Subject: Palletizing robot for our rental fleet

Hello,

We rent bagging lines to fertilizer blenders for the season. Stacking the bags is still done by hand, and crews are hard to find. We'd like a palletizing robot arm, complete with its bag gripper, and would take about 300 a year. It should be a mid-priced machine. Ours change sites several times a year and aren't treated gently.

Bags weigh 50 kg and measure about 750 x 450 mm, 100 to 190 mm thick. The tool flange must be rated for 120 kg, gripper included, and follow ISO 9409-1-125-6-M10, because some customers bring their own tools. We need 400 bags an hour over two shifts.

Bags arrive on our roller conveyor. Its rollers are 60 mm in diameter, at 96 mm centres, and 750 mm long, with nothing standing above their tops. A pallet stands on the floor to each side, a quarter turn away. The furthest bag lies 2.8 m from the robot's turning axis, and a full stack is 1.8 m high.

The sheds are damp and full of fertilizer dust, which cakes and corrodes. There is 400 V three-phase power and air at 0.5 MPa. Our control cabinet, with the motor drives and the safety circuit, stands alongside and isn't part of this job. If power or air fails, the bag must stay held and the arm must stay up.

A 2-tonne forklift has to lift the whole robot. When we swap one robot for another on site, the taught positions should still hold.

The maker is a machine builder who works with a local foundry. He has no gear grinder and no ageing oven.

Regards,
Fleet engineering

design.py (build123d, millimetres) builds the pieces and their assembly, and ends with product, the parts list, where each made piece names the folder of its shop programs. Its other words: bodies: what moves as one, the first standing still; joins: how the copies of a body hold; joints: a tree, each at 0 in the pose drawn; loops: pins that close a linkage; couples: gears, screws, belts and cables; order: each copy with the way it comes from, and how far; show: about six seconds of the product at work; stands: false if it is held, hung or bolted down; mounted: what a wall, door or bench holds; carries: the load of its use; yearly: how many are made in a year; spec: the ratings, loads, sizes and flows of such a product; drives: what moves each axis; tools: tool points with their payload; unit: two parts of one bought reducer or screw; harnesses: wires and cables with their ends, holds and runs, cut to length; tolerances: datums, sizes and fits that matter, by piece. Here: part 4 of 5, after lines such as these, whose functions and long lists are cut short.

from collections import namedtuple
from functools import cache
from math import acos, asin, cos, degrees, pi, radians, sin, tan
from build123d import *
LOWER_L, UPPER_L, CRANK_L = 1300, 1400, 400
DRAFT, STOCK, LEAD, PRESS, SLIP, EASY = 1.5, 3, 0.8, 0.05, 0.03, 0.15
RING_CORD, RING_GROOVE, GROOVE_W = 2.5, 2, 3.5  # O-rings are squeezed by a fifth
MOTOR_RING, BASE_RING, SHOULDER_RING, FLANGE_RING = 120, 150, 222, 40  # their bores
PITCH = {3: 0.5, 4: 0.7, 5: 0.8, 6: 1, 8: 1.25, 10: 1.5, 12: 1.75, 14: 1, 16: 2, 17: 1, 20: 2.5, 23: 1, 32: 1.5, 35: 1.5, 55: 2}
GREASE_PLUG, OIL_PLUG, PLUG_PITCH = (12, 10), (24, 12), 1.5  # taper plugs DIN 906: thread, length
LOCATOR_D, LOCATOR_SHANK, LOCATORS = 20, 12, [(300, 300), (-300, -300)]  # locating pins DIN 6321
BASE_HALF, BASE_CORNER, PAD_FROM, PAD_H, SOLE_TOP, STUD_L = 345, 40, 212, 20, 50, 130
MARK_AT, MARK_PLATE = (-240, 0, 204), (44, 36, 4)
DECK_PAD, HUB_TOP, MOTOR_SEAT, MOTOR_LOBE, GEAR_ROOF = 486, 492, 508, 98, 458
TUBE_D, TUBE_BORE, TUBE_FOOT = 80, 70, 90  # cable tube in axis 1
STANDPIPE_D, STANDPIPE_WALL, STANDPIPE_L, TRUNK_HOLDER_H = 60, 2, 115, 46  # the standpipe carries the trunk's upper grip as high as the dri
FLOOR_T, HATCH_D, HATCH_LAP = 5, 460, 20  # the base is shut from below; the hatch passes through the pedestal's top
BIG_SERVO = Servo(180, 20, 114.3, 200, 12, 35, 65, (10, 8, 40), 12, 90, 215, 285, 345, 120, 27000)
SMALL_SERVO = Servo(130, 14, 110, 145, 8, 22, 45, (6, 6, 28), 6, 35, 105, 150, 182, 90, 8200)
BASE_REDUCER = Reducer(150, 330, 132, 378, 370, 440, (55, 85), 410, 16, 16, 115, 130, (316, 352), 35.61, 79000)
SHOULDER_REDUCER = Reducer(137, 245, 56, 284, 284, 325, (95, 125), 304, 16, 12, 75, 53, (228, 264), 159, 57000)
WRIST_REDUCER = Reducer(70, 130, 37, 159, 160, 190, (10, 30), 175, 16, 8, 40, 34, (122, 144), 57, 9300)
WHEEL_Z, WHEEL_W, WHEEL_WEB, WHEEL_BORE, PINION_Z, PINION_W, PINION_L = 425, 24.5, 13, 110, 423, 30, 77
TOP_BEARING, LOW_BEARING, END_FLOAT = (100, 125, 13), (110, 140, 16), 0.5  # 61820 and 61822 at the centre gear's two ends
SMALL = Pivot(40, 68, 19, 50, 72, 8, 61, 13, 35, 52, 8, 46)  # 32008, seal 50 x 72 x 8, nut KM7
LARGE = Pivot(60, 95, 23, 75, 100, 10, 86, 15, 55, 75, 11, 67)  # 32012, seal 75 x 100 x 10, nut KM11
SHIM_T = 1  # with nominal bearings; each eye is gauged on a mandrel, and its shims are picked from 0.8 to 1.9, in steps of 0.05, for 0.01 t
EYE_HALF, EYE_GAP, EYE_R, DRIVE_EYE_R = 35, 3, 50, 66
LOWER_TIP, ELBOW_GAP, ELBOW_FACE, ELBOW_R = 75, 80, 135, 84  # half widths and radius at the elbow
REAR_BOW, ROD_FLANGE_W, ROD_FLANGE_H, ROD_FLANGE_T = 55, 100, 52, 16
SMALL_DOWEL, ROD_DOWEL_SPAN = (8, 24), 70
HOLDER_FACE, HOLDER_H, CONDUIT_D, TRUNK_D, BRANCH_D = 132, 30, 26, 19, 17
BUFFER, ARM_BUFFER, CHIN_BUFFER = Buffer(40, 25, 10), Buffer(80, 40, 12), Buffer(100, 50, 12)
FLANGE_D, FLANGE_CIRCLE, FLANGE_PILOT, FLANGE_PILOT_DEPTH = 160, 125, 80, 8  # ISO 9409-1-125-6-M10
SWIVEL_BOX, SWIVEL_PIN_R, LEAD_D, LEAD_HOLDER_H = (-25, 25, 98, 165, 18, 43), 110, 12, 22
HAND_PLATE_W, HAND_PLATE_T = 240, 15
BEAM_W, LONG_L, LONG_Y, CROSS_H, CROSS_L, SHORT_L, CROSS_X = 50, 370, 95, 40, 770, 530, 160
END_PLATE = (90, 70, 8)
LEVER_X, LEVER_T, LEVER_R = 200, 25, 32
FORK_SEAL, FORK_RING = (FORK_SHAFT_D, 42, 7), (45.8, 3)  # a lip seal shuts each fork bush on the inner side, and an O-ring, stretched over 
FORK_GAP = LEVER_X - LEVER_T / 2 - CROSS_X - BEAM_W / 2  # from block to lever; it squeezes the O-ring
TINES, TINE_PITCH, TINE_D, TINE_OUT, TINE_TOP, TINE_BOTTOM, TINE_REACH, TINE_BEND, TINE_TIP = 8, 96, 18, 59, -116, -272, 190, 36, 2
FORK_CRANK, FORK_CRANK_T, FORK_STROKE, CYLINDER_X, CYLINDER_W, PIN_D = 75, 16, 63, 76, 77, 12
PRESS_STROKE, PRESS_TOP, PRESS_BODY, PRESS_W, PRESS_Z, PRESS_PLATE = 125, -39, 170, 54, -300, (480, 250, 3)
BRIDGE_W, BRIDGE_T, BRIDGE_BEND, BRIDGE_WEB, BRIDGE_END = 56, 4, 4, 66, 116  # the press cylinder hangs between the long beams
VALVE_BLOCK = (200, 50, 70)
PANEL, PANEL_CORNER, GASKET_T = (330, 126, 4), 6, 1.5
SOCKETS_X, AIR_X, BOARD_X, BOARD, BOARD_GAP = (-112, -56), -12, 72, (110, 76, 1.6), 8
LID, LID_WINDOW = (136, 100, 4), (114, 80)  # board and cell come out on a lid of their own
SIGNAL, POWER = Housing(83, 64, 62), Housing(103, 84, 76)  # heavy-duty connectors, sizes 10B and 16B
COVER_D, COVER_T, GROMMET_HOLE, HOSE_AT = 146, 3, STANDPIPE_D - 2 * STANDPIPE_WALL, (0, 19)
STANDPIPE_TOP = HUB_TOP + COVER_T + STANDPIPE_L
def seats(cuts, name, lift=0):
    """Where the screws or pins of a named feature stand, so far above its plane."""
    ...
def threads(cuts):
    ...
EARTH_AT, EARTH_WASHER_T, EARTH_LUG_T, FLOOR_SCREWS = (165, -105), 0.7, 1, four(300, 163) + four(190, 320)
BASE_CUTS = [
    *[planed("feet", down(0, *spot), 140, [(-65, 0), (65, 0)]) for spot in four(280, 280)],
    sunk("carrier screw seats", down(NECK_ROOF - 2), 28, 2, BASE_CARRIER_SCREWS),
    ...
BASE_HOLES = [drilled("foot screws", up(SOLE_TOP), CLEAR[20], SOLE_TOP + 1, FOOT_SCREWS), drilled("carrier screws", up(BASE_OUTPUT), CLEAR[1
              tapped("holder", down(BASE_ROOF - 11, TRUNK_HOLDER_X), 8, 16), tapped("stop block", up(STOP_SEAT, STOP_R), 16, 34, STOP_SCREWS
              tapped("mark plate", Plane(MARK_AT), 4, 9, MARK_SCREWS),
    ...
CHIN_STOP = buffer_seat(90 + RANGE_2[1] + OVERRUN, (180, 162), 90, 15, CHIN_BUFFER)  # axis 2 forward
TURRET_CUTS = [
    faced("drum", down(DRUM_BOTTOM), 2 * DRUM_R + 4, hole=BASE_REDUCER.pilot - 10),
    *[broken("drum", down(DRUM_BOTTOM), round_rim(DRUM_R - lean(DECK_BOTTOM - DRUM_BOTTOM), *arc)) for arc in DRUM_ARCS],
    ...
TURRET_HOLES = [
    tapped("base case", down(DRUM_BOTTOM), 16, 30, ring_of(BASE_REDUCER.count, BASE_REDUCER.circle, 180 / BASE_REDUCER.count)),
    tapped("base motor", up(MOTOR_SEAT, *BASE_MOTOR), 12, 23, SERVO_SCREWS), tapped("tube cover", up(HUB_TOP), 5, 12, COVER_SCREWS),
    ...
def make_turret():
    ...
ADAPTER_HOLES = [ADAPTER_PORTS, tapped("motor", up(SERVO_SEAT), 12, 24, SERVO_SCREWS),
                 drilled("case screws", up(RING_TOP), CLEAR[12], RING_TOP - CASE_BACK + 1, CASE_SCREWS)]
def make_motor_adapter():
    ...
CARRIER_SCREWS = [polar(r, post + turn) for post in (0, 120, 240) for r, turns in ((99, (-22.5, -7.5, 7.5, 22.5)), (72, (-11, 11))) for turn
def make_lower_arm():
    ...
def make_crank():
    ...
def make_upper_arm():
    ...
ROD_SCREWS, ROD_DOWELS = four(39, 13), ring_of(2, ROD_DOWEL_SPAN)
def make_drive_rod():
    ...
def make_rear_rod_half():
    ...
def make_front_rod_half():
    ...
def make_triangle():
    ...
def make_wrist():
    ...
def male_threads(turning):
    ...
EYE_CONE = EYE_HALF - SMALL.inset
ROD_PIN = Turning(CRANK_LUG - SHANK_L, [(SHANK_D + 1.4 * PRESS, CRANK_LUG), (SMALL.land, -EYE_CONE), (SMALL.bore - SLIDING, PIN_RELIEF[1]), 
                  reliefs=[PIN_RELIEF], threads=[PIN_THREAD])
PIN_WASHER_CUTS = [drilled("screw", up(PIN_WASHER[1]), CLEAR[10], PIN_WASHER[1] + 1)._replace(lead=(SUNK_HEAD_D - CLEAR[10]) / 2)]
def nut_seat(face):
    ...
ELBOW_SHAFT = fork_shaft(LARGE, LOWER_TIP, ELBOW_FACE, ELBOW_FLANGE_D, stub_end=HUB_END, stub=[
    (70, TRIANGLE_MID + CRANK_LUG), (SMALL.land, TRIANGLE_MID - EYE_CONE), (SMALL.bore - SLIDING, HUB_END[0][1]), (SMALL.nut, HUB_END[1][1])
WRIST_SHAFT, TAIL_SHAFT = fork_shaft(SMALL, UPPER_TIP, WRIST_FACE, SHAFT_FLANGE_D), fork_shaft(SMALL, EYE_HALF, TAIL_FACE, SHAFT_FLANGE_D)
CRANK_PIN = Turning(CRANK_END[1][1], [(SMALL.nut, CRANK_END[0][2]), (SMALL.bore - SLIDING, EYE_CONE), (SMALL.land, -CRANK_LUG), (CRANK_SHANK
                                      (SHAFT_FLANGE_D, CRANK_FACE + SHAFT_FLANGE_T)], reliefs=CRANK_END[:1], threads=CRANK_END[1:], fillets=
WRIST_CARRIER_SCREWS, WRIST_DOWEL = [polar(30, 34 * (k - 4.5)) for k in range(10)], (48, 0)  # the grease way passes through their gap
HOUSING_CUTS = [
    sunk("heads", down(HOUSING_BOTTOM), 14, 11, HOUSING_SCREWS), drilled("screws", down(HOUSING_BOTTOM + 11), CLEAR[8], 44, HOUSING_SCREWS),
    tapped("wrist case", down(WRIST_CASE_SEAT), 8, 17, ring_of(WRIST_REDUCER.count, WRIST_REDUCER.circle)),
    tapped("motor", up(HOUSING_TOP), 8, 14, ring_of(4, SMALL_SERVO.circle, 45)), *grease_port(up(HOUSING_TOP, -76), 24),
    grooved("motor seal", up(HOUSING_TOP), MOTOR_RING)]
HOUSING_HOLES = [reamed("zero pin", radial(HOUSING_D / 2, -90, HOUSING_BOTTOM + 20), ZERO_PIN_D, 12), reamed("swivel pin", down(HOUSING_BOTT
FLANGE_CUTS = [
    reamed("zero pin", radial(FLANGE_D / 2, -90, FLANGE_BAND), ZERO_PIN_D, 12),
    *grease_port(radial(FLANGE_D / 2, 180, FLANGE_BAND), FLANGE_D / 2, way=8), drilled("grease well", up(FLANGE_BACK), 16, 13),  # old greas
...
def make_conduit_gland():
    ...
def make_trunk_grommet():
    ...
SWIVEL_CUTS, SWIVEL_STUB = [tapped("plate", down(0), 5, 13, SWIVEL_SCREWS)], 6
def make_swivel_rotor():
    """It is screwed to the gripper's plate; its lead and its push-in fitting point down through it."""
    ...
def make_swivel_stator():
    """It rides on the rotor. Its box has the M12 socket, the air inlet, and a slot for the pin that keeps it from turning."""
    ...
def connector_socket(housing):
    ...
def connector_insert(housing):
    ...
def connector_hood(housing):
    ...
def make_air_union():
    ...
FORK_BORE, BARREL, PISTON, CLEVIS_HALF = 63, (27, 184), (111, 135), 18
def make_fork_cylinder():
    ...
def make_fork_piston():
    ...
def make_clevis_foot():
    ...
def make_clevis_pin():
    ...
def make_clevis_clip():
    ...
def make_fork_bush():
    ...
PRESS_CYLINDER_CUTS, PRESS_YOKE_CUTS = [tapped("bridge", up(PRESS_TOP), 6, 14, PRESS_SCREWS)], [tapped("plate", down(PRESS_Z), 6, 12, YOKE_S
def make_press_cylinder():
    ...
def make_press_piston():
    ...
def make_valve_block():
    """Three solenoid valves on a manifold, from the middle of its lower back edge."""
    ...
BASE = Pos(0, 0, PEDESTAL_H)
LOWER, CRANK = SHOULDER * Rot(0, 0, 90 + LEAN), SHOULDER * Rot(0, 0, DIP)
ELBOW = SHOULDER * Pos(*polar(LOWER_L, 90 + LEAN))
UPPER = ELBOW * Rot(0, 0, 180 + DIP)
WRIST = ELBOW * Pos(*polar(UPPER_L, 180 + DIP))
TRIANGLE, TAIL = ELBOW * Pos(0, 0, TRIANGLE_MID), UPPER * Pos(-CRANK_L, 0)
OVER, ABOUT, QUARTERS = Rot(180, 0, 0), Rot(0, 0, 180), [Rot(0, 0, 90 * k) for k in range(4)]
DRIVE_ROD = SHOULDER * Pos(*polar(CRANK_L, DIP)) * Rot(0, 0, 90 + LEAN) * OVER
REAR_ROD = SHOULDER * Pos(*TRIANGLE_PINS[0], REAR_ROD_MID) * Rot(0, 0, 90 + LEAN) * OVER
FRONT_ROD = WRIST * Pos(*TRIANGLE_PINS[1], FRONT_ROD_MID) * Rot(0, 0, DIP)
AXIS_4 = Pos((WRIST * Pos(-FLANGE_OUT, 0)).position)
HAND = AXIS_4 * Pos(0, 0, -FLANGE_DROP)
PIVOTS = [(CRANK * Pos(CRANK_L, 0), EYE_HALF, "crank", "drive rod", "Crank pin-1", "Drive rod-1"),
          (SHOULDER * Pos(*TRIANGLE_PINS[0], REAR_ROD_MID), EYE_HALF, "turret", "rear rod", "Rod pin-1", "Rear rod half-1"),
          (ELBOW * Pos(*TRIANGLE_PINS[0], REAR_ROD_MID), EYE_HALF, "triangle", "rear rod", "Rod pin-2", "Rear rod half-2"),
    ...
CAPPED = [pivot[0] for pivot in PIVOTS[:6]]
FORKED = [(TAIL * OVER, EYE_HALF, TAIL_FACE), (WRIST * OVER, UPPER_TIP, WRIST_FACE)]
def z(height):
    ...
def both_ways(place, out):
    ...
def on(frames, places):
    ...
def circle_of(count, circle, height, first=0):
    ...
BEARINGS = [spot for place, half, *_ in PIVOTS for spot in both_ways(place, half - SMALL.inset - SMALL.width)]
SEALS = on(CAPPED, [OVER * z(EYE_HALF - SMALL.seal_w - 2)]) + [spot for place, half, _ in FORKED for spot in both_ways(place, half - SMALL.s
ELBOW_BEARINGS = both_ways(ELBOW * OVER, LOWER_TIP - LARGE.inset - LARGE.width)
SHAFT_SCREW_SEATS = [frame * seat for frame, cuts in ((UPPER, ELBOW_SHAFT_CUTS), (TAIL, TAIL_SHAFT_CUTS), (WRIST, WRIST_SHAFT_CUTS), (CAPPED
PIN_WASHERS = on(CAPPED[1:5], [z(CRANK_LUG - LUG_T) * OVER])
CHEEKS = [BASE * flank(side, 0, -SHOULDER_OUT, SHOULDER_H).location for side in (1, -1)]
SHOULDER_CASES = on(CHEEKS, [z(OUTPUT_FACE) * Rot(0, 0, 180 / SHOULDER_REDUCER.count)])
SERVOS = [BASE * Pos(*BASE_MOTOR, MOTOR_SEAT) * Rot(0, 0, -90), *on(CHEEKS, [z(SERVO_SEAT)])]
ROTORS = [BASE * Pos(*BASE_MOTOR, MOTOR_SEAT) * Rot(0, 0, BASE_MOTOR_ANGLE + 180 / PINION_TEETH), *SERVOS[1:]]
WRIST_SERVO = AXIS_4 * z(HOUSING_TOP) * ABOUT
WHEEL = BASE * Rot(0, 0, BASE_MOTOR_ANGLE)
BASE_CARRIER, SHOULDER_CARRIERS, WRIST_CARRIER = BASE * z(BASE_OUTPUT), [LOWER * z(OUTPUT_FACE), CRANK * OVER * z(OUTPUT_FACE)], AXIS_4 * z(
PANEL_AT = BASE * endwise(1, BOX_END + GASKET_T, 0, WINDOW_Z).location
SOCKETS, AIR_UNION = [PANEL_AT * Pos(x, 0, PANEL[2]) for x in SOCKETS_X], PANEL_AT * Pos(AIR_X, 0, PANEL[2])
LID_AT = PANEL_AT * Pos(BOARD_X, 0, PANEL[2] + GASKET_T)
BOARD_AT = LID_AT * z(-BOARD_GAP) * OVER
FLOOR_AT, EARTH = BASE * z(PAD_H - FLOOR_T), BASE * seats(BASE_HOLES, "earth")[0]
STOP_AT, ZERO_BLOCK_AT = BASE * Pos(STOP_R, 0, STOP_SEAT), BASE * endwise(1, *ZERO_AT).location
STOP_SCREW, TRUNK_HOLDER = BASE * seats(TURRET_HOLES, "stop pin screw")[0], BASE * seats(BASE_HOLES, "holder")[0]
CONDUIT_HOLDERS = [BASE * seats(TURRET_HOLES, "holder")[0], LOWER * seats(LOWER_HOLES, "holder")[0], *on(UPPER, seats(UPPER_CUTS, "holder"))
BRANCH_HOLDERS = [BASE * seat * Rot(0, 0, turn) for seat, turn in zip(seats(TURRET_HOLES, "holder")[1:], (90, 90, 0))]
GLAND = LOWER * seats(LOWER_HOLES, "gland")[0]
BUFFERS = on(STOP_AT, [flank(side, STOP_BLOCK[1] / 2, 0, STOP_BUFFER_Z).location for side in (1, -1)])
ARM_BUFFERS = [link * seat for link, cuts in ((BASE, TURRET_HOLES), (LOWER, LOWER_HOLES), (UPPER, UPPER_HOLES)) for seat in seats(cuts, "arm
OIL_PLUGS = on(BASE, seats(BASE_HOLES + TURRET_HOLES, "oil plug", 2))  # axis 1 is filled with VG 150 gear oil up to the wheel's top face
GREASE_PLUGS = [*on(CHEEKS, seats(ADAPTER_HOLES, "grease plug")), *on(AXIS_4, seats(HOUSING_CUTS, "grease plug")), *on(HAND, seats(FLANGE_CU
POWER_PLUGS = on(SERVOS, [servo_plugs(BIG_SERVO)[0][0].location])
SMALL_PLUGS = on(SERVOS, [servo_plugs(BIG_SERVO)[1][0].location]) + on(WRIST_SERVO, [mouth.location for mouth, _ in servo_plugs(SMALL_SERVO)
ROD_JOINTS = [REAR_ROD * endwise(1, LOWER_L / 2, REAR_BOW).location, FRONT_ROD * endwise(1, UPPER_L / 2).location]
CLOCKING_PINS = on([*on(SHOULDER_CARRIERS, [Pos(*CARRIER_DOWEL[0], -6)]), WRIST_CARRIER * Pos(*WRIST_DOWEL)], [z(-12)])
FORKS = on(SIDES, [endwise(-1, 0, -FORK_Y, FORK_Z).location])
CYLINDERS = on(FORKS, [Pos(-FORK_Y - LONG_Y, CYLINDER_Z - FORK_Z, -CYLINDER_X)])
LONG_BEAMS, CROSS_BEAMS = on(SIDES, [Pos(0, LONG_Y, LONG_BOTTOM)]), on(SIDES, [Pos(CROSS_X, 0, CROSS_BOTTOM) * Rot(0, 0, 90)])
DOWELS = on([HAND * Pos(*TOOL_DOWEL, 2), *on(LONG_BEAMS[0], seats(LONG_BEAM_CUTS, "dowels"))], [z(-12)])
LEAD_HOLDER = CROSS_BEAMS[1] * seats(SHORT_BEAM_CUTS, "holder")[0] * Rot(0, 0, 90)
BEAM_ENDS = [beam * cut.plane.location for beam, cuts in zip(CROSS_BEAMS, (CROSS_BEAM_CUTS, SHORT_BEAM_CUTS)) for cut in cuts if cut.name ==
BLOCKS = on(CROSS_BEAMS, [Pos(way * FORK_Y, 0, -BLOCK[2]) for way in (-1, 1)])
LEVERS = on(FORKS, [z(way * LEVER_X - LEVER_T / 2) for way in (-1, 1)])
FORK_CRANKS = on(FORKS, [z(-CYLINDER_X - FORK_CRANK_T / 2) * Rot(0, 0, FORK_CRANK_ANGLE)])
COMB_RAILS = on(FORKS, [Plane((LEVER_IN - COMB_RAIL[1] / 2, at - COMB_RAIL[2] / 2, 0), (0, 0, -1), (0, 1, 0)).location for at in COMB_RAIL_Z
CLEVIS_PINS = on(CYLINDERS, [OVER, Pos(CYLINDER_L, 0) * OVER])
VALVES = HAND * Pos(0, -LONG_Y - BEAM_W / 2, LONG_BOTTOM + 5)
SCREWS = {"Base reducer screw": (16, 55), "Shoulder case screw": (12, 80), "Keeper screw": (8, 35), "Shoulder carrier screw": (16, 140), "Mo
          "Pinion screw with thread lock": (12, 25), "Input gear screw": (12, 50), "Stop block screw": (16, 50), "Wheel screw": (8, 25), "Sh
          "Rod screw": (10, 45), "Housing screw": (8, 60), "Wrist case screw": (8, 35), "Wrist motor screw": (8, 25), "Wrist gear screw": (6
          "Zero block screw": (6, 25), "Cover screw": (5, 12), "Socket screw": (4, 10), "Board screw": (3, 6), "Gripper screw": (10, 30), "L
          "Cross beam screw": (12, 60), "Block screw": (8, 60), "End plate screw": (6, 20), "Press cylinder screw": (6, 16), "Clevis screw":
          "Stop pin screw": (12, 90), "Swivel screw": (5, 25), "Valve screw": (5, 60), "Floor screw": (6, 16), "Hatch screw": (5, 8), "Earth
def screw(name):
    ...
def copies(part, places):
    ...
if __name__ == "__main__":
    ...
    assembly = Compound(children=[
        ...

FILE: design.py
        BASE * Pos(*MARK_AT) * make_mark_plate(),  # Mark plate-1
        *copies(screw("Mark plate screw"), on(BASE, seats(BASE_HOLES, "mark plate", MARK_PLATE[2]))),  # Mark plate screw
        EARTH * washer(6.4, 11, EARTH_WASHER_T),  # Earth lock washer-1
        EARTH * z(EARTH_WASHER_T + EARTH_LUG_T) * screw("Earth screw"),  # Earth screw-1
        FLOOR_AT * make_base_floor(),  # Base floor-1
        *copies(screw("Floor screw"), on(BASE, seats(BASE_HOLES, "floor", FLOOR_T))),  # Floor screw
        FLOOR_AT * z(-COVER_T) * make_base_hatch(),  # Base hatch-1
        *copies(screw("Hatch screw"), on(FLOOR_AT, seats(FLOOR_CUTS, "hatch", COVER_T))),  # Hatch screw
        STOP_AT * make_stop_block(),  # Stop block-1
        *copies(screw("Stop block screw"), on(STOP_AT, seats(STOP_BLOCK_CUTS, "screws"))),  # Stop block screw
        PANEL_AT * z(-GASKET_T) * make_connector_gasket(),  # Connector gasket-1
        PANEL_AT * make_connector_plate(),  # Connector plate-1
        *copies(screw("Cover screw"), on(BASE, seats(BASE_HOLES, "panel", GASKET_T + PANEL[2]) + seats(TURRET_HOLES, "tube cover", COVER_T))),  # Cover screw
        SOCKETS[0] * connector_socket(SIGNAL),  # Connector socket-1
        SOCKETS[0] * connector_insert(SIGNAL),  # Connector insert-1
        SOCKETS[0] * connector_hood(SIGNAL),  # Connector hood-1
        SOCKETS[1] * connector_socket(POWER),  # Power socket-1
        SOCKETS[1] * connector_insert(POWER),  # Power insert-1
        SOCKETS[1] * connector_hood(POWER),  # Power hood-1
        *copies(screw("Socket screw"), on(PANEL_AT, seats(PANEL_CUTS, "sockets", 5))),  # Socket screw
        AIR_UNION * make_air_union(),  # Air union-1
        LID_AT * z(-GASKET_T) * make_lid_gasket(),  # Lid gasket-1
        LID_AT * make_board_lid(),  # Board lid-1
        *copies(screw("Lid screw"), on(PANEL_AT, seats(PANEL_CUTS, "lid", GASKET_T + LID[2]))),  # Lid screw
        *copies(washer(3, 4.2, LID[2] + BOARD_GAP), on(on(LID_AT, seats(LID_CUTS, "standoffs")), [OVER])),  # Board standoff
        BOARD_AT * make_encoder_board(),  # Encoder board-1
        *copies(screw("Board screw"), on(BOARD_AT, [Pos(*spot, BOARD[2]) for spot in BOARD_SCREWS])),  # Board screw

        BASE_CARRIER * Rot(0, 0, 180 / BASE_REDUCER.count) * reducer_case(BASE_REDUCER),  # Base reducer case-1
        BASE_CARRIER * reducer_carrier(BASE_REDUCER, BASE_CARRIER_CUTS, BASE_RING),  # Base reducer carrier-1
        *copies(reducer_race(BASE_REDUCER, True), on(BASE_CARRIER, [z(level(BASE_REDUCER, f"race {k}")[0]) for k in (1, 2)])),  # Base reducer bearing inner
        *copies(reducer_race(BASE_REDUCER, False), on(BASE_CARRIER, [z(level(BASE_REDUCER, f"race {k}")[0]) for k in (1, 2)])),  # Base reducer bearing outer
        *copies(reducer_disc(BASE_REDUCER), on(BASE_CARRIER, [z(level(BASE_REDUCER, f"disc {k}")[0]) for k in (1, 2)])),  # Base reducer disc
        *copies(reducer_crankshaft(BASE_REDUCER), on(BASE_CARRIER, circle_of(3, 2 * BASE_REDUCER.crank_r, 0, 60))),  # Base reducer crankshaft
        BASE_CARRIER * z(pilot_ring_z(BASE_REDUCER)) * o_ring(BASE_REDUCER.pilot - 4.5, RING_CORD),  # Base reducer O-ring-1
        BASE_CARRIER * z(RING_GROOVE / 2) * o_ring(BASE_RING, RING_CORD),  # Neck O-ring-1
        *copies(screw("Base reducer screw"), on(BASE, seats(BASE_CUTS, "carrier screw seats", -2) + seats(TURRET_HOLES, "base case", 30))),  # Base reducer screw
        WHEEL * make_centre_gear(),  # Centre gear-1
        WHEEL * z(WHEEL_Z) * make_base_wheel(),  # Base wheel-1
        *copies(screw("Wheel screw"), on(WHEEL * z(WHEEL_Z), seats(WHEEL_HOLES, "screws"))),  # Wheel screw
        BASE * z(GEAR_ROOF - END_FLOAT) * ball_ring(TOP_BEARING, True),  # Centre bearing inner-1
        BASE * z(GEAR_ROOF - END_FLOAT) * ball_ring(TOP_BEARING, False),  # Centre bearing outer-1
        BASE * z(LOW_BEARING_TOP) * OVER * ball_ring(LOW_BEARING, True),  # Lower centre bearing inner-1
        BASE * z(LOW_BEARING_TOP) * OVER * ball_ring(LOW_BEARING, False),  # Lower centre bearing outer-1
        ROTORS[0] * z(PINION_Z - MOTOR_SEAT) * make_base_pinion(),  # Base pinion-1
        ROTORS[0] * OVER * z(BIG_SERVO.reach + 1) * washer(13, 44, 4),  # Pinion washer-1
        ROTORS[0] * OVER * z(BIG_SERVO.reach + 5) * screw("Pinion screw with thread lock"),  # Pinion screw with thread lock-1
        BASE * make_turret(),  # Turret-1
        BASE * z(HUB_TOP - 12) * lip_seal(TUBE_D, 100, 10),  # Tube seal-1
        BASE * z(HUB_TOP) * make_tube_cover(),  # Tube cover-1
        BASE * z(HUB_TOP + COVER_T) * make_standpipe(),  # Standpipe-1
        BASE * z(STANDPIPE_TOP) * make_trunk_grommet(),  # Trunk grommet-1
        BASE * seats(TURRET_CUTS, "stop pin")[0] * make_stop_pin(),  # Stop pin-1
        STOP_SCREW * washer(13, 24, 2.5),  # Stop pin washer-1
        STOP_SCREW * z(2.5) * screw("Stop pin screw"),  # Stop pin screw-1
        ZERO_BLOCK_AT * make_zero_block(),  # Zero block-1
        *copies(screw("Zero block screw"), on(ZERO_BLOCK_AT, seats(ZERO_BLOCK_CUTS, "screws"))),  # Zero block screw
        *copies(dowel(6, 16), on(BASE, seats(TURRET_HOLES, "zero dowels", -8))),  # Zero block dowel

        *copies(servo_flange(BIG_SERVO), SERVOS),  # Servo flange
        *copies(servo_stator(BIG_SERVO), SERVOS),  # Servo stator
        SERVOS[0] * servo_brake(BIG_SERVO),  # Servo brake-1
        *copies(servo_brake(BIG_SERVO, ribbed=True), SERVOS[1:]),  # Ribbed servo brake
        *copies(servo_encoder(BIG_SERVO), SERVOS),  # Servo encoder
        *copies(servo_rotor(BIG_SERVO), ROTORS),  # Servo rotor
        *copies(servo_key(BIG_SERVO), on(ROTORS, [key_plane(BIG_SERVO).location])),  # Servo key
        *copies(screw("Motor screw"), on(SERVOS, circle_of(4, BIG_SERVO.circle, BIG_SERVO.flange, 45))),  # Motor screw
        *copies(o_ring(MOTOR_RING, RING_CORD), on([*SERVOS, WRIST_SERVO], [z(-RING_GROOVE / 2)])),  # Face O-ring
        *copies(o_ring(SHOULDER_RING, RING_CORD), on(SHOULDER_CARRIERS, [z(RING_GROOVE / 2)])),  # Hub O-ring
        *copies(round_plug(*M23), POWER_PLUGS),  # Power plug
        *copies(round_plug(*M17), SMALL_PLUGS),  # Small plug
        *copies(input_gear(SHOULDER_REDUCER, BIG_SERVO, SHOULDER_GEAR_L), SERVOS[1:]),  # Shoulder input gear
        *copies(screw("Input gear screw"), on(SERVOS[1:], [OVER * z(SHOULDER_GEAR_L)])),  # Input gear screw
        *copies(reducer_case(SHOULDER_REDUCER, SHOULDER_CASE_CUTS), SHOULDER_CASES),  # Shoulder reducer case
        *copies(screw("Keeper screw"), on(SHOULDER_CASES, seats(SHOULDER_CASE_CUTS, "keepers"))),  # Keeper screw
        *copies(reducer_carrier(SHOULDER_REDUCER, SHOULDER_CARRIER_CUTS, SHOULDER_RING), SHOULDER_CARRIERS),  # Shoulder reducer carrier
        *copies(reducer_race(SHOULDER_REDUCER, True), on(SHOULDER_CARRIERS, [z(level(SHOULDER_REDUCER, f"race {k}")[0]) for k in (1, 2)])),  # Shoulder reducer bearing inner
        *copies(reducer_race(SHOULDER_REDUCER, False), on(SHOULDER_CARRIERS, [z(level(SHOULDER_REDUCER, f"race {k}")[0]) for k in (1, 2)])),  # Shoulder reducer bearing outer
        *copies(reducer_disc(SHOULDER_REDUCER), on(SHOULDER_CARRIERS, [z(level(SHOULDER_REDUCER, f"disc {k}")[0]) for k in (1, 2)])),  # Shoulder reducer disc
        *copies(reducer_crankshaft(SHOULDER_REDUCER), on(SHOULDER_CARRIERS, circle_of(3, 2 * SHOULDER_REDUCER.crank_r, 0, 60))),  # Shoulder reducer crankshaft
        *copies(o_ring(SHOULDER_REDUCER.pilot - 4.5, RING_CORD), on(SHOULDER_CARRIERS, [z(pilot_ring_z(SHOULDER_REDUCER))])),  # Shoulder reducer O-ring
        *copies(make_motor_adapter(), CHEEKS),  # Motor adapter
        *copies(screw("Shoulder case screw"), on(CHEEKS, seats(ADAPTER_HOLES, "case screws"))),  # Shoulder case screw
        *copies(screw("Shoulder carrier screw"), on(SHOULDER_CARRIERS, seats(SHOULDER_CARRIER_CUTS, "screws"))),  # Shoulder carrier screw

        LOWER * make_lower_arm(),  # Lower arm-1
        CRANK * make_crank(),  # Crank-1
        DRIVE_ROD * make_drive_rod(),  # Drive rod-1
        UPPER * make_upper_arm(),  # Upper arm-1
        TRIANGLE * make_triangle(),  # Triangle-1
        *copies(make_rear_rod_half(), [REAR_ROD, REAR_ROD * Pos(LOWER_L, 0) * Rot(0, 180, 0)]),  # Rear rod half
        *copies(make_front_rod_half(), [FRONT_ROD, FRONT_ROD * Pos(UPPER_L, 0) * Rot(0, 180, 0)]),  # Front rod half
        *copies(screw("Rod screw"), on(ROD_JOINTS, [Pos(*spot, ROD_FLANGE_T) for spot in ROD_SCREWS])),  # Rod screw
        *copies(make_rod_nut(), on(ROD_JOINTS, [OVER * Pos(*spot, ROD_FLANGE_T) for spot in ROD_SCREWS])),  # Rod nut
        *copies(dowel(*SMALL_DOWEL), on(ROD_JOINTS, [Pos(*spot, -SMALL_DOWEL[1] / 2) for spot in ROD_DOWELS])),  # Rod dowel
        *copies(dowel(10, 24), DOWELS),  # Dowel
        *copies(dowel(10, 24), CLOCKING_PINS),  # Clocking pin
        *copies(make_rod_pin(), CAPPED[1:5]),  # Rod pin
        *copies(make_pin_washer(), PIN_WASHERS),  # Pin washer
        *copies(make_pin_screw(), on(PIN_WASHERS, seats(PIN_WASHER_CUTS, "screw"))),  # Pin screw with thread lock
        CAPPED[0] * OVER * make_crank_pin(),  # Crank pin-1
        UPPER * make_elbow_shaft(),  # Elbow shaft-1
        TAIL * make_tail_shaft(),  # Tail shaft-1
        WRIST * make_wrist_shaft(),  # Wrist shaft-1
        *copies(screw("Shaft screw with thread lock"), SHAFT_SCREW_SEATS),  # Shaft screw with thread lock
        *copies(bearing_ring(SMALL, True), BEARINGS),  # Pivot bearing cone

        *copies(bearing_ring(SMALL, False), BEARINGS),  # Pivot bearing cup
        *copies(make_pivot_spacer(), on(BEARINGS[:14:2], [OVER])),  # Pivot spacer
        BEARINGS[14] * OVER * make_wrist_spacer(),  # Wrist spacer-1
        ELBOW_BEARINGS[0] * OVER * make_elbow_spacer(),  # Elbow spacer-1
        *copies(washer(SMALL.bore + EASY, SMALL.abutment, SHIM_T), on(BEARINGS[1::2], [OVER])),  # Pivot shim
        ELBOW_BEARINGS[1] * OVER * washer(LARGE.bore + EASY, LARGE.abutment, SHIM_T),  # Elbow shim-1
        *copies(lip_seal(SMALL.land, SMALL.seal, SMALL.seal_w), SEALS),  # Pivot seal
        *copies(make_pivot_sleeve(), [place * z(half - SMALL.inset) for place, half, _ in FORKED]),  # Pivot sleeve
        *copies(lock_nut(SMALL), on(CAPPED, [z(EYE_CONE)]) + [place * z(nut_seat(face)) for place, _, face in FORKED]),  # Pivot nut
        *copies(make_pivot_cap(), on(CAPPED, [z(EYE_HALF)]) + [place * z(face) for place, _, face in FORKED]),  # Pivot cap
        *copies(bearing_ring(LARGE, True), ELBOW_BEARINGS),  # Elbow bearing cone
        *copies(bearing_ring(LARGE, False), ELBOW_BEARINGS),  # Elbow bearing cup
        *copies(lip_seal(LARGE.land, LARGE.seal, LARGE.seal_w), both_ways(ELBOW * OVER, LOWER_TIP - LARGE.seal_w - 2)),  # Elbow seal
        ELBOW * OVER * z(LOWER_TIP - LARGE.inset) * make_elbow_sleeve(),  # Elbow sleeve-1
        ELBOW * OVER * z(nut_seat(ELBOW_FACE)) * lock_nut(LARGE),  # Elbow nut-1
        ELBOW * OVER * z(ELBOW_FACE) * make_elbow_cap(),  # Elbow cap-1
        *copies(buffer(*BUFFER), BUFFERS),  # Buffer
        *copies(buffer(*ARM_BUFFER), ARM_BUFFERS),  # Arm buffer
        BASE * CHIN_STOP.location * buffer(*CHIN_BUFFER),  # Chin buffer-1
        *copies(taper_plug(*OIL_PLUG), OIL_PLUGS),  # Oil plug
        *copies(taper_plug(*GREASE_PLUG), GREASE_PLUGS),  # Grease plug
        TRUNK_HOLDER * holder(TRUNK_D, TRUNK_HOLDER_H),  # Trunk holder-1
        *copies(holder(BRANCH_D), BRANCH_HOLDERS),  # Branch holder
        *copies(holder(CONDUIT_D), CONDUIT_HOLDERS),  # Conduit holder
        LEAD_HOLDER * holder(LEAD_D, LEAD_HOLDER_H),  # Lead holder-1
        *copies(screw("Holder screw"), on([TRUNK_HOLDER, *BRANCH_HOLDERS, *CONDUIT_HOLDERS, LEAD_HOLDER], [z(6)])),  # Holder screw
        GLAND * make_conduit_gland(),  # Conduit gland-1

        WRIST * make_wrist(),  # Wrist-1
        AXIS_4 * make_gear_housing(),  # Gear housing-1
        *copies(screw("Housing screw"), on(AXIS_4, seats(HOUSING_CUTS, "screws"))),  # Housing screw
        WRIST_SERVO * servo_flange(SMALL_SERVO),  # Wrist servo flange-1
        WRIST_SERVO * servo_stator(SMALL_SERVO),  # Wrist servo stator-1
        WRIST_SERVO * servo_brake(SMALL_SERVO),  # Wrist servo brake-1
        WRIST_SERVO * servo_encoder(SMALL_SERVO),  # Wrist servo encoder-1
        WRIST_SERVO * servo_rotor(SMALL_SERVO),  # Wrist servo rotor-1
        WRIST_SERVO * key_plane(SMALL_SERVO).location * servo_key(SMALL_SERVO),  # Wrist servo key-1
        *copies(screw("Wrist motor screw"), on(AXIS_4, seats(HOUSING_CUTS, "motor", SMALL_SERVO.flange))),  # Wrist motor screw
        WRIST_SERVO * input_gear(WRIST_REDUCER, SMALL_SERVO, WRIST_GEAR_L),  # Wrist input gear-1
        WRIST_SERVO * OVER * z(WRIST_GEAR_L) * screw("Wrist gear screw"),  # Wrist gear screw-1
        WRIST_CARRIER * reducer_case(WRIST_REDUCER),  # Wrist reducer case-1
        WRIST_CARRIER * reducer_carrier(WRIST_REDUCER, WRIST_CARRIER_CUTS, FLANGE_RING),  # Wrist reducer carrier-1
        *copies(reducer_race(WRIST_REDUCER, True), on(WRIST_CARRIER, [z(level(WRIST_REDUCER, f"race {k}")[0]) for k in (1, 2)])),  # Wrist reducer bearing inner
        *copies(reducer_race(WRIST_REDUCER, False), on(WRIST_CARRIER, [z(level(WRIST_REDUCER, f"race {k}")[0]) for k in (1, 2)])),  # Wrist reducer bearing outer
        *copies(reducer_disc(WRIST_REDUCER), on(WRIST_CARRIER, [z(level(WRIST_REDUCER, f"disc {k}")[0]) for k in (1, 2)])),  # Wrist reducer disc
        *copies(reducer_crankshaft(WRIST_REDUCER), on(WRIST_CARRIER, circle_of(3, 2 * WRIST_REDUCER.crank_r, 0, 60))),  # Wrist reducer crankshaft
        WRIST_CARRIER * z(pilot_ring_z(WRIST_REDUCER)) * o_ring(WRIST_REDUCER.pilot - 4.5, RING_CORD),  # Wrist reducer O-ring-1
        *copies(screw("Wrist case screw"), on(AXIS_4, seats(HOUSING_CUTS, "wrist case", 20))),  # Wrist case screw
        WRIST_CARRIER * z(RING_GROOVE / 2) * o_ring(FLANGE_RING, RING_CORD),  # Flange O-ring-1
        HAND * make_tool_flange(),  # Tool flange-1
        *copies(screw("Flange screw"), on(HAND, seats(FLANGE_CUTS, "screws"))),  # Flange screw

        AXIS_4 * seats(HOUSING_HOLES, "swivel pin", -14)[0] * dowel(*SMALL_DOWEL),  # Swivel pin-1
        HAND * make_swivel_stator(),  # Swivel stator-1
        HAND * make_swivel_rotor(),  # Swivel rotor-1
        *copies(screw("Swivel screw"), on(HAND, seats(SWIVEL_CUTS, "plate", HAND_PLATE_T))),  # Swivel screw
        HAND * make_centring_ring(),  # Centring ring-1
        HAND * z(-HAND_PLATE_T) * make_gripper_plate(),  # Gripper plate-1
        *copies(screw("Gripper screw"), on(HAND, seats(FLANGE_CUTS, "tool", HAND_PLATE_T))),  # Gripper screw
        *copies(make_long_beam(), LONG_BEAMS),  # Long beam
        *copies(screw("Long beam screw"), on(LONG_BEAMS, seats(LONG_BEAM_CUTS, "plate", HAND_PLATE_T))),  # Long beam screw
        CROSS_BEAMS[0] * make_cross_beam(),  # Cross beam-1
        CROSS_BEAMS[1] * make_short_cross_beam(),  # Short cross beam-1
        *copies(screw("Cross beam screw"), on(LONG_BEAMS, seats(LONG_BEAM_CUTS, "cross beams", CROSS_H))),  # Cross beam screw
        *copies(make_end_plate(), BEAM_ENDS),  # End plate
        *copies(screw("End plate screw"), on(BEAM_ENDS, circle_of(2, 2 * END_SCREW, END_PLATE[2]))),  # End plate screw
        *copies(make_shaft_block(), BLOCKS),  # Shaft block
        *copies(screw("Block screw"), on(CROSS_BEAMS, seats(CROSS_BEAM_CUTS, "blocks"))),  # Block screw
        *copies(make_fork_bush(), on(BLOCKS, seats(BLOCK_CUTS, "bush seat"))),  # Fork bush
        *copies(lip_seal(*FORK_SEAL), on(BLOCKS, seats(BLOCK_CUTS, "seal seat", -FORK_SEAL[2] - 1))),  # Fork seal
        *copies(o_ring(*FORK_RING), on(BLOCKS, seats(BLOCK_CUTS, "bush seat", FORK_GAP / 2))),  # Fork ring
        *copies(make_fork_shaft(), FORKS),  # Fork shaft
        *copies(make_swing_lever(), LEVERS),  # Swing lever
        *copies(spring_pin(60), on(LEVERS, seats(LEVER_CUTS, "pin", -LEVER_R - 30))),  # Lever pin
        *copies(make_fork_crank(), FORK_CRANKS),  # Fork crank
        *copies(spring_pin(50), on(FORK_CRANKS, seats(FORK_CRANK_CUTS, "pin", -FORK_HUB_R - 25))),  # Fork crank pin
        *copies(make_comb_rail(), COMB_RAILS),  # Comb rail
        *copies(make_tine(), on(FORKS, [z((k - (TINES - 1) / 2) * TINE_PITCH) for k in range(TINES)])),  # Tine
        *copies(screw("Lever screw"), on(LEVERS, seats(LEVER_CUTS, "screws"))),  # Lever screw
        *copies(make_clevis_foot(), CYLINDERS),  # Clevis foot
        *copies(screw("Clevis screw"), on(LONG_BEAMS, seats(LONG_BEAM_CUTS, "clevis foot", 10))),  # Clevis screw
        *copies(make_fork_cylinder(), CYLINDERS),  # Fork cylinder
        *copies(make_fork_piston(), CYLINDERS),  # Fork piston
        *copies(make_clevis_pin(), CLEVIS_PINS),  # Clevis pin
        *copies(make_clevis_clip(), on(CLEVIS_PINS, [z(CLEVIS_HALF + 0.12)])),  # Clevis clip
        HAND * make_press_cylinder(),  # Press cylinder-1
        HAND * make_press_bridge(),  # Press bridge-1
        *copies(screw("Press cylinder screw"), on(HAND, seats(PRESS_CYLINDER_CUTS, "bridge", BRIDGE_T)) + on(LONG_BEAMS, seats(LONG_BEAM_CUTS, "bridge", BRIDGE_T))),  # Press cylinder screw
        HAND * make_press_piston(),  # Press piston-1
        HAND * z(PRESS_Z - PRESS_PLATE[2]) * make_press_plate(),  # Press plate-1
        *copies(cap_screw(6, 12, button=True), on(HAND, seats(PRESS_YOKE_CUTS, "plate", PRESS_PLATE[2]))),  # Press plate screw with thread lock
        VALVES * make_valve_block(),  # Valve block-1
        *copies(screw("Valve screw"), on(LONG_BEAMS[1], seats(LONG_BEAM_CUTS, "valves", VALVE_BLOCK[1]))),  # Valve screw
    ])


# ================================================================ the product: pieces
ORANGE, GREY, RED = "#f2905c paint", "#9db0b8 paint", "#d8365a paint"
IRON, DUCTILE, A356, ALLOY = "cast iron", "ductile iron", "aluminium A356", "aluminium 6061-T6"
S235, C45, CRMO, STAINLESS = "mild steel S235", "steel C45", "alloy steel 42CrMo4", "stainless steel 304"


def made(material, finish, *names):
    return {name: {"folder": name.lower().replace(" ", "_"), "material": material, "finish": finish} for name in names}


def bought(name, finish, material, grams, **more):
    return {"bought": name, "finish": finish, "material": material, "grams": grams, **more}


def thread(male, d, z0, z1, plane=Plane.XY, pitch=None):
    return [{"male": male, "d": d, "pitch": pitch or PITCH[d], "from": list(plane.offset(z0).origin), "to": list(plane.offset(z1).origin)}]


def servo_pieces(title, name, servo):
    shares = {"flange": (0.14, "#55565a paint"), "stator": (0.42, "#85888f paint"), "brake": (0.2, "#7b7e86 paint"), "encoder": (0.02, "aluminium"), "rotor": (0.22, "steel")}
    pieces = {f"{title} {part}": bought(name, finish, "steel", round(servo.grams * share)) for part, (share, finish) in shares.items()}
    pieces[f"{title} rotor"]["threads"] = thread(False, servo.end_screw, -servo.reach, 2.5 * servo.end_screw - servo.reach)
    pieces[f"{title} brake"]["threads"] = [socket for mouth, plug in servo_plugs(servo) for socket in thread(True, plug.thread, PLUG_THREAD, 0, mouth)]
    return pieces


def reducer_pieces(title, name, unit, carrier_cuts):
    shares = {"case": 0.3, "carrier": 0.45, "bearing inner": 0.015, "bearing outer": 0.015, "disc": 0.06, "crankshaft": 0.023}
    pieces = {f"{title} {part}": bought(name, ORANGE if part == "case" else "steel", "steel", round(unit.grams * share)) for part, share in shares.items()}
    pieces[f"{title} carrier"]["threads"] = threads(carrier_cuts)
    return {**pieces, f"{title} O-ring": bought(name, "black rubber", "rubber NBR", 6)}


BASE_UNIT = "hollow cycloidal reducer RV-320C 35.61:1, with its centre gear fitted"
SHOULDER_UNIT, WRIST_UNIT = "cycloidal reducer RV-500N 159:1", "cycloidal reducer RV-40E 57:1"
SIGNAL_CONNECTOR = "heavy-duty connector 10B, 42 crimp contacts 250 V 10 A, IP65"
POWER_CONNECTOR = "heavy-duty connector 16B, four 4-pole modules 830 V 40 A in a frame with earth contact, IP65"
FORK_CYLINDER = f"pneumatic cylinder bore {FORK_BORE} stroke {FORK_STROKE}, with adjustable 11 J air cushions and meter-out elbows at both ends, 2140 N end lock at the rod end, rear eye, rod clevis and reed switch"
PRESS_CYLINDER = f"guided compact pneumatic cylinder bore 40 stroke {PRESS_STROKE}"
SWIVEL = f"through-bore rotary union with slip ring, bore {FLANGE_D + 1}: one air way 1 MPa, eight rings 24 V 2 A, M12 socket, 100 rpm, IP65"
PIECES = {
    **made(S235, GREY, "Pedestal foot", "Pedestal leg", "Pedestal rail", "Pedestal top"),
    **made(IRON, ORANGE, "Base", "Motor adapter"),
    **made(DUCTILE, ORANGE, "Turret", "Lower arm", "Crank", "Drive rod", "Triangle", "Rear rod half", "Front rod half"),
    **made(A356, ORANGE, "Upper arm", "Wrist"),  # solution treated and aged to T6 before they are milled
    **made(CRMO, "blackened steel", "Rod pin", "Pivot sleeve", "Elbow sleeve"), **made(C45, "blackened steel", "Pivot spacer", "Wrist spacer", "Elbow spacer"),
    **made(CRMO, ORANGE, "Elbow shaft", "Tail shaft", "Wrist shaft", "Crank pin", "Stop pin"),
    **made(CRMO, "steel", "Base wheel", "Base pinion"),  # only the teeth's skin is hardened, by induction, so the discs stay true
    **made(C45, "blackened steel", "Cable tube", "Tool flange"), **made(C45, ORANGE, "Stop block", "Zero block"),
    **made(ALLOY, ORANGE, "Pivot cap", "Elbow cap", "Gear housing"),
    **made(S235, "zinc steel", "Connector plate", "Board lid", "Mark plate", "Pin washer", "Fork crank", "Press bridge"),
    **made("rubber NBR", "black rubber", "Connector gasket", "Lid gasket"), **made("FR4", "green plastic", "Encoder board"),
    **made(ALLOY, "aluminium", "Centring ring", "Gripper plate", "Long beam", "End plate", "Shaft block"), **made(ALLOY, "#57524f paint", "Cross beam", "Short cross beam"),
    **made(S235, RED, "Swing lever"), **made(STAINLESS, "stainless steel", "Fork shaft", "Comb rail", "Tine", "Press plate"),
    **made(S235, ORANGE, "Base floor", "Base hatch", "Tube cover", "Standpipe"),
    **{name: {"bought": f"ISO4762 M{d}x{length}"} for name, (d, length) in SCREWS.items()},
    # Each servo is ordered with the lip seal on its shaft, which shuts its gear room
    **servo_pieces("Servo", "AC servo motor 400 V 5.5 kW 35 N m 18 A, 3200 rpm at most, flange 180, with oil-tight shaft, 24 V brake 72 N m and absolute encoder", BIG_SERVO),
    **servo_pieces("Wrist servo", "AC servo motor 400 V 1.5 kW 7 N m 4.5 A, 4000 rpm at most, flange 130, with oil-tight shaft, 24 V brake 12 N m and absolute encoder", SMALL_SERVO),
    **reducer_pieces("Base reducer", BASE_UNIT, BASE_REDUCER, BASE_CARRIER_CUTS),
    **reducer_pieces("Shoulder reducer", SHOULDER_UNIT, SHOULDER_REDUCER, SHOULDER_CARRIER_CUTS),
    **reducer_pieces("Wrist reducer", WRIST_UNIT, WRIST_REDUCER, WRIST_CARRIER_CUTS),
    "Centre gear": bought(BASE_UNIT, "steel", "steel", 6500, threads=threads(CENTRE_GEAR_CUTS)),
    "Shoulder input gear": bought(SHOULDER_UNIT, "steel", "steel", 1000), "Wrist input gear": bought(WRIST_UNIT, "steel", "steel", 220),
    "Servo key": bought("parallel key DIN 6885 A 10x8x40", "steel", "steel", 24), "Wrist servo key": bought("parallel key DIN 6885 A 6x6x28", "steel", "steel", 8),
    "Pinion washer": bought("washer ISO 7094 M12", "zinc steel", "steel", 43), "Earth lock washer": bought("serrated lock washer DIN 6798 A 6.4", "zinc steel", "steel", 0.4),
    "Centre bearing inner": bought("ball bearing 61820, 100x125x13", "steel", "steel", 140), "Centre bearing outer": bought("ball bearing 61820, 100x125x13", "steel", "steel", 170),
    **{f"Lower centre bearing {ring}": bought(BASE_UNIT, "steel", "steel", grams) for ring, grams in (("inner", 230), ("outer", 270))},
    "Pivot bearing cone": bought("tapered roller bearing 32008, 40x68x19", "steel", "steel", 180), "Pivot bearing cup": bought("tapered roller bearing 32008, 40x68x19", "steel", "steel", 95),
    "Elbow bearing cone": bought("tapered roller bearing 32012, 60x95x23", "steel", "steel", 400), "Elbow bearing cup": bought("tapered roller bearing 32012, 60x95x23", "steel", "steel", 190),
    "Pivot seal": bought("radial shaft seal 50x72x8", "black rubber", "rubber NBR", 28), "Elbow seal": bought("radial shaft seal 75x100x10", "black rubber", "rubber NBR", 55),
    "Tube seal": bought("radial shaft seal 80x100x10", "black rubber", "rubber NBR", 50),
    "Pivot nut": bought("lock nut KM7 M35x1.5, self-locking", "blackened steel", "steel", 55, threads=thread(False, SMALL.nut, 0, SMALL.nut_w)),
    "Elbow nut": bought("lock nut KM11 M55x2, self-locking", "blackened steel", "steel", 160, threads=thread(False, LARGE.nut, 0, LARGE.nut_w)),
    **{name: bought(f"polyurethane buffer {d}x{h} with M{stud} stud", f"{colour} rubber", "TPU", grams, threads=thread(True, stud, 0, -stud - 3))
       for name, (d, h, stud), colour, grams in (("Buffer", BUFFER, "#e8946a", 60), ("Arm buffer", ARM_BUFFER, "#e8946a", 350), ("Chin buffer", CHIN_BUFFER, "#5a3028", 650))},
    **{name: bought(f"{kind} screw plug DIN 906 M{d}x{PLUG_PITCH}, coated with sealant", finish, "steel", grams, threads=thread(True, d, 0, -length, pitch=PLUG_PITCH))
       for name, kind, (d, length), finish, grams in (("Grease plug", "taper", GREASE_PLUG, "zinc steel", 7), ("Oil plug", "magnetic taper", OIL_PLUG, ORANGE, 35))},
    **{name: bought(f"precision shim rings {size.bore}x{size.abutment}, picked to thickness at assembly", "steel", "steel", grams) for name, size, grams in (("Pivot shim", SMALL, 3), ("Elbow shim", LARGE, 5.5))},
    "Swivel stator": bought(SWIVEL, "#3a3836 paint", "aluminium", 950), "Swivel rotor": bought(SWIVEL, "blackened steel", "steel", 1400, threads=threads(SWIVEL_CUTS)),
    "Rod dowel": {"bought": "ISO2338 8x24"}, "Swivel pin": {"bought": "ISO2338 8x24"}, "Stop pin washer": {"bought": "ISO7089 M12"},
    "Foot stud": bought(f"stud DIN 976 M20x{STUD_L}, class 10.9", "blackened steel", "steel", 270, threads=thread(True, 20, STUD_L, 0)), "Foot nut": {"bought": "ISO4032 M20", "finish": "blackened steel"},
    **{f"{kind} locating pin": bought(f"locating pin DIN 6321 {form} {LOCATOR_D}x22", "steel", "steel", grams) for kind, form, grams in (("Round", "B", 60), ("Diamond", "C", 42))},
    "Foot washer": {"bought": "ISO7089 M20"}, "Rod nut": {"bought": "ISO7040 M10", "finish": ORANGE}, "Dowel": {"bought": "ISO2338 10x24"},
    "Clocking pin": {"bought": "ISO2338 10x24"}, "Zero block dowel": {"bought": "ISO2338 6x16"},
    "Lever pin": bought("slotted spring pin ISO 8752 8x60", "blackened steel", "steel", 14), "Fork crank pin": bought("slotted spring pin ISO 8752 8x50", "blackened steel", "steel", 12),
    "Pin screw with thread lock": {"bought": "ISO10642 M10x30"}, "Clevis clip": {"bought": "DIN6799 10"},
    "Press plate screw with thread lock": {"bought": "ISO7380 M6x12"}, "Board standoff": {"bought": f"STANDOFF M3x{LID[2] + BOARD_GAP}"},
    **{f"{name} O-ring": {"bought": f"ORING {bore}x{RING_CORD}"} for name, bore in (("Face", MOTOR_RING), ("Neck", BASE_RING), ("Hub", SHOULDER_RING), ("Flange", FLANGE_RING))},
    **{f"{title} {part}": bought(name, finish, material, round(grams * housing.screws / SIGNAL.screws))
       for title, name, housing in (("Connector", SIGNAL_CONNECTOR, SIGNAL), ("Power", POWER_CONNECTOR, POWER))
       for part, finish, material, grams in (("socket", "#c9ccd0 paint", "aluminium", 160), ("insert", "grey plastic", "PC", 90), ("hood", "#d9dcdf paint", "aluminium", 260))},
    "Air union": bought("push-in bulkhead union 12 to 8 mm, M14x1", "nickel", "brass", 30, threads=thread(True, 14, 0, -18)),
    "Power plug": bought("M23 power plug, 5 pins and earth, 630 V 28 A", "nickel", "zinc", 120, threads=thread(False, M23.thread, 0, PLUG_THREAD + 2)),
    "Small plug": bought("M17 plug, 7 pins, 630 V 14 A", "nickel", "zinc", 60, threads=thread(False, M17.thread, 0, PLUG_THREAD + 2)),
    "Trunk holder": bought(f"hinged cable holder {TRUNK_D} mm", "black plastic", "PA6", 45), "Branch holder": bought(f"hinged cable holder {BRANCH_D} mm", "black plastic", "PA6", 20),
    "Conduit holder": bought(f"hinged conduit holder {CONDUIT_D} mm", "black plastic", "PA6", 25), "Lead holder": bought(f"hinged cable holder {LEAD_D} mm", "black plastic", "PA6", 10),
    "Conduit gland": bought("through-wall conduit gland M32x1.5", "black plastic", "PA6", 30, threads=thread(True, 32, 0, -14)),
    "Trunk grommet": bought(f"split cable grommet {TRUNK_D} and 9 in {GROMMET_HOLE} mm", "black rubber", "rubber NBR", 35),
    "Fork cylinder": bought(FORK_CYLINDER, "aluminium", "aluminium", 1450), "Fork piston": bought(FORK_CYLINDER, "chrome", "steel", 750),
    "Press cylinder": bought(PRESS_CYLINDER, "aluminium", "aluminium", 750, threads=threads(PRESS_CYLINDER_CUTS)),
    "Press piston": bought(PRESS_CYLINDER, "chrome", "steel", 500, threads=threads(PRESS_YOKE_CUTS)),
    "Clevis foot": bought("clevis foot for a 12 mm pin", "aluminium", "aluminium", 160), "Clevis pin": bought("grooved clevis pin 12x41", "zinc steel", "steel", 40),
    "Fork bush": bought("flanged sintered bronze bush 30x38x42", "bronze", "sintered bronze", 130),
    "Fork seal": bought("radial shaft seal 30x42x7 with dust lip", "black rubber", "rubber NBR", 10), "Fork ring": bought("O-ring 45x3", "black rubber", "rubber NBR", 1.3),
    "Valve block": bought("manifold with inlet check valve, three spring-return 5/2 solenoid valves 24 V 1 W, one regulator and two sensor inputs", "#e4e2dc paint", "aluminium", 1250)}
PIECES["Ribbed servo brake"] = PIECES["Servo brake"]
for painted in ("Base reducer screw", "Shoulder case screw", "Shaft screw with thread lock", "Rod screw"):
    PIECES[painted]["finish"] = ORANGE
for shaft, turning in (("Rod pin", ROD_PIN), ("Crank pin", CRANK_PIN), ("Elbow shaft", ELBOW_SHAFT), ("Tail shaft", TAIL_SHAFT), ("Wrist shaft", WRIST_SHAFT)):
    PIECES[shaft]["threads"] = male_threads(turning)


# ================================================================ the product: bodies and joins
def some(piece, first, last):
    return [f"{piece}-{k}" for k in range(first, last + 1)]


def lot(piece, size, k=1):
    """The k-th set of so many copies."""
    return some(piece, size * (k - 1) + 1, size * k)


def servo_fixed(title, k):
    return [*[f"{title} {part}-{k}" for part in ("flange", "stator", "encoder")], f"Ribbed servo brake-{k - 1}" if k > 1 else f"{title} brake-1"]


def case_side(title, k=1):
    return [f"{title} case-{k}", f"{title} O-ring-{k}", *lot(f"{title} bearing outer", 2, k)]


def carrier_side(title, k=1):
    return [f"{title} carrier-{k}", *lot(f"{title} bearing inner", 2, k), *lot(f"{title} disc", 2, k), *lot(f"{title} crankshaft", 3, k)]


BODIES = {
    "base": ["Base-1"],
    "turret": ["Turret-1", *case_side("Base reducer"), *some("Base reducer screw", 13, 28), "Centre bearing outer-1", "Tube seal-1", "Tube cover-1", "Standpipe-1", "Trunk grommet-1",
               "Stop pin screw-1", "Stop pin washer-1", "Chin buffer-1", "Oil plug-2",
               *some("Cover screw", 7, 10), "Stop pin-1", "Zero block-1", *lot("Zero block screw", 2), *lot("Zero block dowel", 2), *lot("Arm buffer", 3), *lot("Keeper screw", 8),
               *[c for k in (1, 2, 3) for c in servo_fixed("Servo", k)],
               *lot("Motor screw", 12), *lot("Face O-ring", 3), *lot("Power plug", 3), *lot("Small plug", 3), *case_side("Shoulder reducer"), *case_side("Shoulder reducer", 2),
               *lot("Motor adapter", 2), *lot("Shoulder case screw", 32), *lot("Grease plug", 4), *lot("Branch holder", 3), "Conduit holder-1", *some("Holder screw", 2, 5)],
    "centre gear": ["Centre gear-1", "Base wheel-1", *lot("Wheel screw", 8), "Centre bearing inner-1", "Lower centre bearing inner-1"],
    "rotor 1": ["Servo rotor-1", "Servo key-1", "Base pinion-1", "Pinion washer-1", "Pinion screw with thread lock-1"],
    **{f"rotor {k}": [f"Servo rotor-{k}", f"Servo key-{k}", f"Shoulder input gear-{k - 1}", f"Input gear screw-{k - 1}"] for k in (2, 3)},
    "lower arm": ["Lower arm-1", *carrier_side("Shoulder reducer"), *lot("Shoulder carrier screw", len(CARRIER_SCREWS)), "Hub O-ring-1", "Clocking pin-1", *lot("Elbow bearing cup", 2), *lot("Elbow seal", 2),
                  "Arm buffer-4", "Conduit gland-1", "Conduit holder-2", "Holder screw-6"],
    "crank": ["Crank-1", *carrier_side("Shoulder reducer", 2), *lot("Shoulder carrier screw", len(CARRIER_SCREWS), 2), "Hub O-ring-2", "Clocking pin-2", *some("Shaft screw with thread lock", 15, 18)],
    "drive rod": ["Drive rod-1"],

    "upper arm": ["Upper arm-1", *lot("Elbow bearing cone", 2), "Elbow spacer-1", "Elbow shim-1", "Elbow sleeve-1", "Elbow nut-1", "Elbow cap-1", *lot("Shaft screw with thread lock", 10), "Pivot sleeve-1", "Pivot cap-7", "Arm buffer-5",
                  *some("Conduit holder", 3, 4), *some("Holder screw", 7, 8)],
    "triangle": ["Triangle-1"],
    "rear rod": [*lot("Rear rod half", 2), *lot("Rod screw", 4), *lot("Rod nut", 4), *lot("Rod dowel", 2)],
    "front rod": [*lot("Front rod half", 2), *lot("Rod screw", 4, 2), *lot("Rod nut", 4, 2), *lot("Rod dowel", 2, 2)],
    "wrist": ["Wrist-1", *some("Shaft screw with thread lock", 11, 14), "Pivot sleeve-2", "Pivot cap-8", "Gear housing-1", *lot("Housing screw", 8), *servo_fixed("Wrist servo", 1),
              *lot("Wrist motor screw", 4), "Face O-ring-4", *some("Small plug", 4, 5), *case_side("Wrist reducer"), *lot("Wrist case screw", 16), "Grease plug-5",
              "Conduit holder-5", "Holder screw-9", "Swivel pin-1", "Swivel stator-1"],
    "rotor 4": ["Wrist servo rotor-1", "Wrist servo key-1", "Wrist input gear-1", "Wrist gear screw-1"],
    "hand": ["Tool flange-1", *carrier_side("Wrist reducer"), *lot("Flange screw", len(WRIST_CARRIER_SCREWS)), "Flange O-ring-1", "Clocking pin-3", *lot("Dowel", 3), "Grease plug-6",
             "Swivel rotor-1", *lot("Swivel screw", 4), "Lead holder-1", "Holder screw-10",
             "Centring ring-1", "Gripper plate-1", *lot("Gripper screw", 6), *lot("Long beam", 2), *lot("Long beam screw", 4), "Cross beam-1", "Short cross beam-1", *lot("Cross beam screw", 4), *lot("End plate", 4),
             *lot("End plate screw", 8), *lot("Shaft block", 4), *lot("Block screw", 8), *lot("Fork bush", 4), *lot("Fork seal", 4), *lot("Fork ring", 4), *lot("Clevis foot", 2), *lot("Clevis screw", 4),
             "Clevis pin-1", "Clevis clip-1", "Clevis pin-3", "Clevis clip-3", "Press bridge-1", "Press cylinder-1", *lot("Press cylinder screw", 8), "Valve block-1", *lot("Valve screw", 2)],
    **{f"fork {k}": [f"Fork shaft-{k}", *lot("Swing lever", 2, k), *lot("Lever pin", 2, k), f"Fork crank-{k}", f"Fork crank pin-{k}", *lot("Comb rail", 2, k),
                     *lot("Tine", TINES, k), *lot("Lever screw", 4, k)] for k in (1, 2)},
    **{f"barrel {k}": [f"Fork cylinder-{k}"] for k in (1, 2)},
    **{f"piston {k}": [f"Fork piston-{k}", f"Clevis pin-{2 * k}", f"Clevis clip-{2 * k}"] for k in (1, 2)},
    "press": ["Press piston-1", "Press plate-1", *lot("Press plate screw with thread lock", 4)]}

JOINS = [  # the welds are MIG fillets on the pedestal and TIG fillets on the combs and the standpipe
    *[[f"Pedestal leg-{k}", other, "weld"] for k in (1, 2, 3, 4) for other in (f"Pedestal foot-{k}", "Pedestal top-1", f"Pedestal rail-{k % 4 + 1}", f"Pedestal rail-{(k + 1) % 4 + 1}")],
    *[[rail, "Pedestal top-1", "weld"] for rail in lot("Pedestal rail", 4)],
    *[[tine, rail, "weld"] for k in (1, 2) for tine in lot("Tine", TINES, k) for rail in lot("Comb rail", 2, k)],
    ["Standpipe-1", "Tube cover-1", "weld"], ["Centre bearing outer-1", "Turret-1", "glue"],
    *[[*pair, "press"] for pair in [
        ("Cable tube-1", "Base-1"), ("Trunk grommet-1", "Standpipe-1"), ("Tube seal-1", "Turret-1"), ("Centre bearing inner-1", "Centre gear-1"),
        ("Lower centre bearing inner-1", "Centre gear-1"), ("Lower centre bearing outer-1", "Base reducer carrier-1"),
        *[(f"{kind} locating pin-1", "Pedestal top-1") for kind in ("Round", "Diamond")], *[(pin, "Turret-1") for pin in lot("Zero block dowel", 2)],
        ("Crank pin-1", "Crank-1"), *zip(lot("Rod pin", 4), ("Turret-1", "Triangle-1", "Triangle-1", "Wrist-1")),
        *zip(lot("Clocking pin", 3), ("Lower arm-1", "Crank-1", "Tool flange-1")), *zip(lot("Dowel", 3), ("Gripper plate-1", "Long beam-1", "Long beam-1")),
        *[(pin, half) for k, half in ((1, "Rear rod half-1"), (2, "Front rod half-1")) for pin in lot("Rod dowel", 2, k)], ("Swivel pin-1", "Gear housing-1"),
        *[(ring, "Lower arm-1") for ring in lot("Elbow bearing cup", 2) + lot("Elbow seal", 2)],
        ("Elbow cap-1", "Upper arm-1"), ("Pivot cap-7", "Upper arm-1"), ("Pivot cap-8", "Wrist-1"),
        *[(standoff, "Board lid-1") for standoff in lot("Board standoff", 4)], *zip(lot("Fork bush", 4), lot("Shaft block", 4)),
        *zip(lot("Fork seal", 4), lot("Shaft block", 4)), *zip(lot("Fork ring", 4), lot("Fork bush", 4)),
        *zip(lot("Lever pin", 4), lot("Swing lever", 4)), *zip(lot("Fork crank pin", 2), lot("Fork crank", 2))]]]


def pivot_seals(k):
    return [f"Pivot seal-{k}"] if k <= len(CAPPED) else lot("Pivot seal", 2, k - 3)


SPACERS = [*lot("Pivot spacer", 7), "Wrist spacer-1"]
for k, (_, _, inner, outer, pin, eye) in enumerate(PIVOTS, 1):
    in_eye = [*lot("Pivot bearing cup", 2, k), *pivot_seals(k), *[f"Pivot cap-{k}"] * (k <= len(CAPPED))]
    BODIES[inner] += [pin, *lot("Pivot bearing cone", 2, k), SPACERS[k - 1], f"Pivot shim-{k}", f"Pivot nut-{k}", *[f"Pin washer-{k - 1}", f"Pin screw with thread lock-{k - 1}"] * pin.startswith("Rod pin")]
    BODIES[outer] += in_eye
    JOINS += [[copy, eye, "press"] for copy in in_eye]


# ================================================================ the product: order of assembly
UP, DOWN, NEAR, FAR, REAR, FRONT = (0, 0, 1), (0, 0, -1), (0, -1, 0), (0, 1, 0), (1, 0, 0), (-1, 0, 0)


def point(frame, x=0, y=0, z=0):
    return [round(v, 4) for v in (frame * Pos(x, y, z)).position]


def heading(frame, x=0, y=0, z=0):
    return [round(v, 6) for v in (frame * Pos(x, y, z)).position - frame.position]


def put(what, way=None, travel=150):
    return {"put": [what] if isinstance(what, str) else what, **({"from": way, "travel": travel} if way else {})}


def lead_in(what, *path):
    return {**put(what), "path": path}


def group(name, *steps):
    return {"group": name, "steps": steps}


def pack_eye(k):
    """Bearings, spacer, shims and seals go into the eye of a small pivot, from its two sides. The cups are pressed; the pin slides through the cones by hand, and pushes the mandrel out."""
    ways = [heading(PIVOTS[k - 1][0], z=way) for way in (-1, 1)]
    first, second = (put([cup, cone], way) for cup, cone, way in zip(lot("Pivot bearing cup", 2, k), lot("Pivot bearing cone", 2, k), ways))
    return [first, put(SPACERS[k - 1], ways[1]), put(f"Pivot shim-{k}", ways[1]), second, *map(put, pivot_seals(k), ways)]


def press_pin(k):
    """A rod pin is pressed in up to its shoulder, and its washer is screwed on behind the lug."""
    out, back = (heading(PIVOTS[k][0], z=way) for way in (1, -1))
    return [put(f"Rod pin-{k}", out), put(f"Pin washer-{k}", back, 70), put(f"Pin screw with thread lock-{k}", back, 90)]


def close_eye(k):
    return [put(f"Pivot {part}-{k}", heading(PIVOTS[k - 1][0], z=1), 40) for part in ("nut", "cap")]


def rod_group(name, halves, k, eyes):
    way = heading(ROD_JOINTS[k - 1], z=1)
    return group(name, put(f"{halves}-1"), put(lot("Rod dowel", 2, k), way), put(f"{halves}-2", way), put(lot("Rod screw", 4, k), way, 50),
                 put(lot("Rod nut", 4, k), heading(ROD_JOINTS[k - 1], z=-1), 20), *pack_eye(eyes[0]), *pack_eye(eyes[1]))


def servo_group(name, title, k, rotor, *on_shaft):
    return group(name, put([*servo_fixed(title, k), f"{title} rotor-{k}"]), put(f"{title} key-{k}", heading(rotor, x=1), 20), *[put(copy, heading(rotor, z=-1)) for copy in on_shaft])
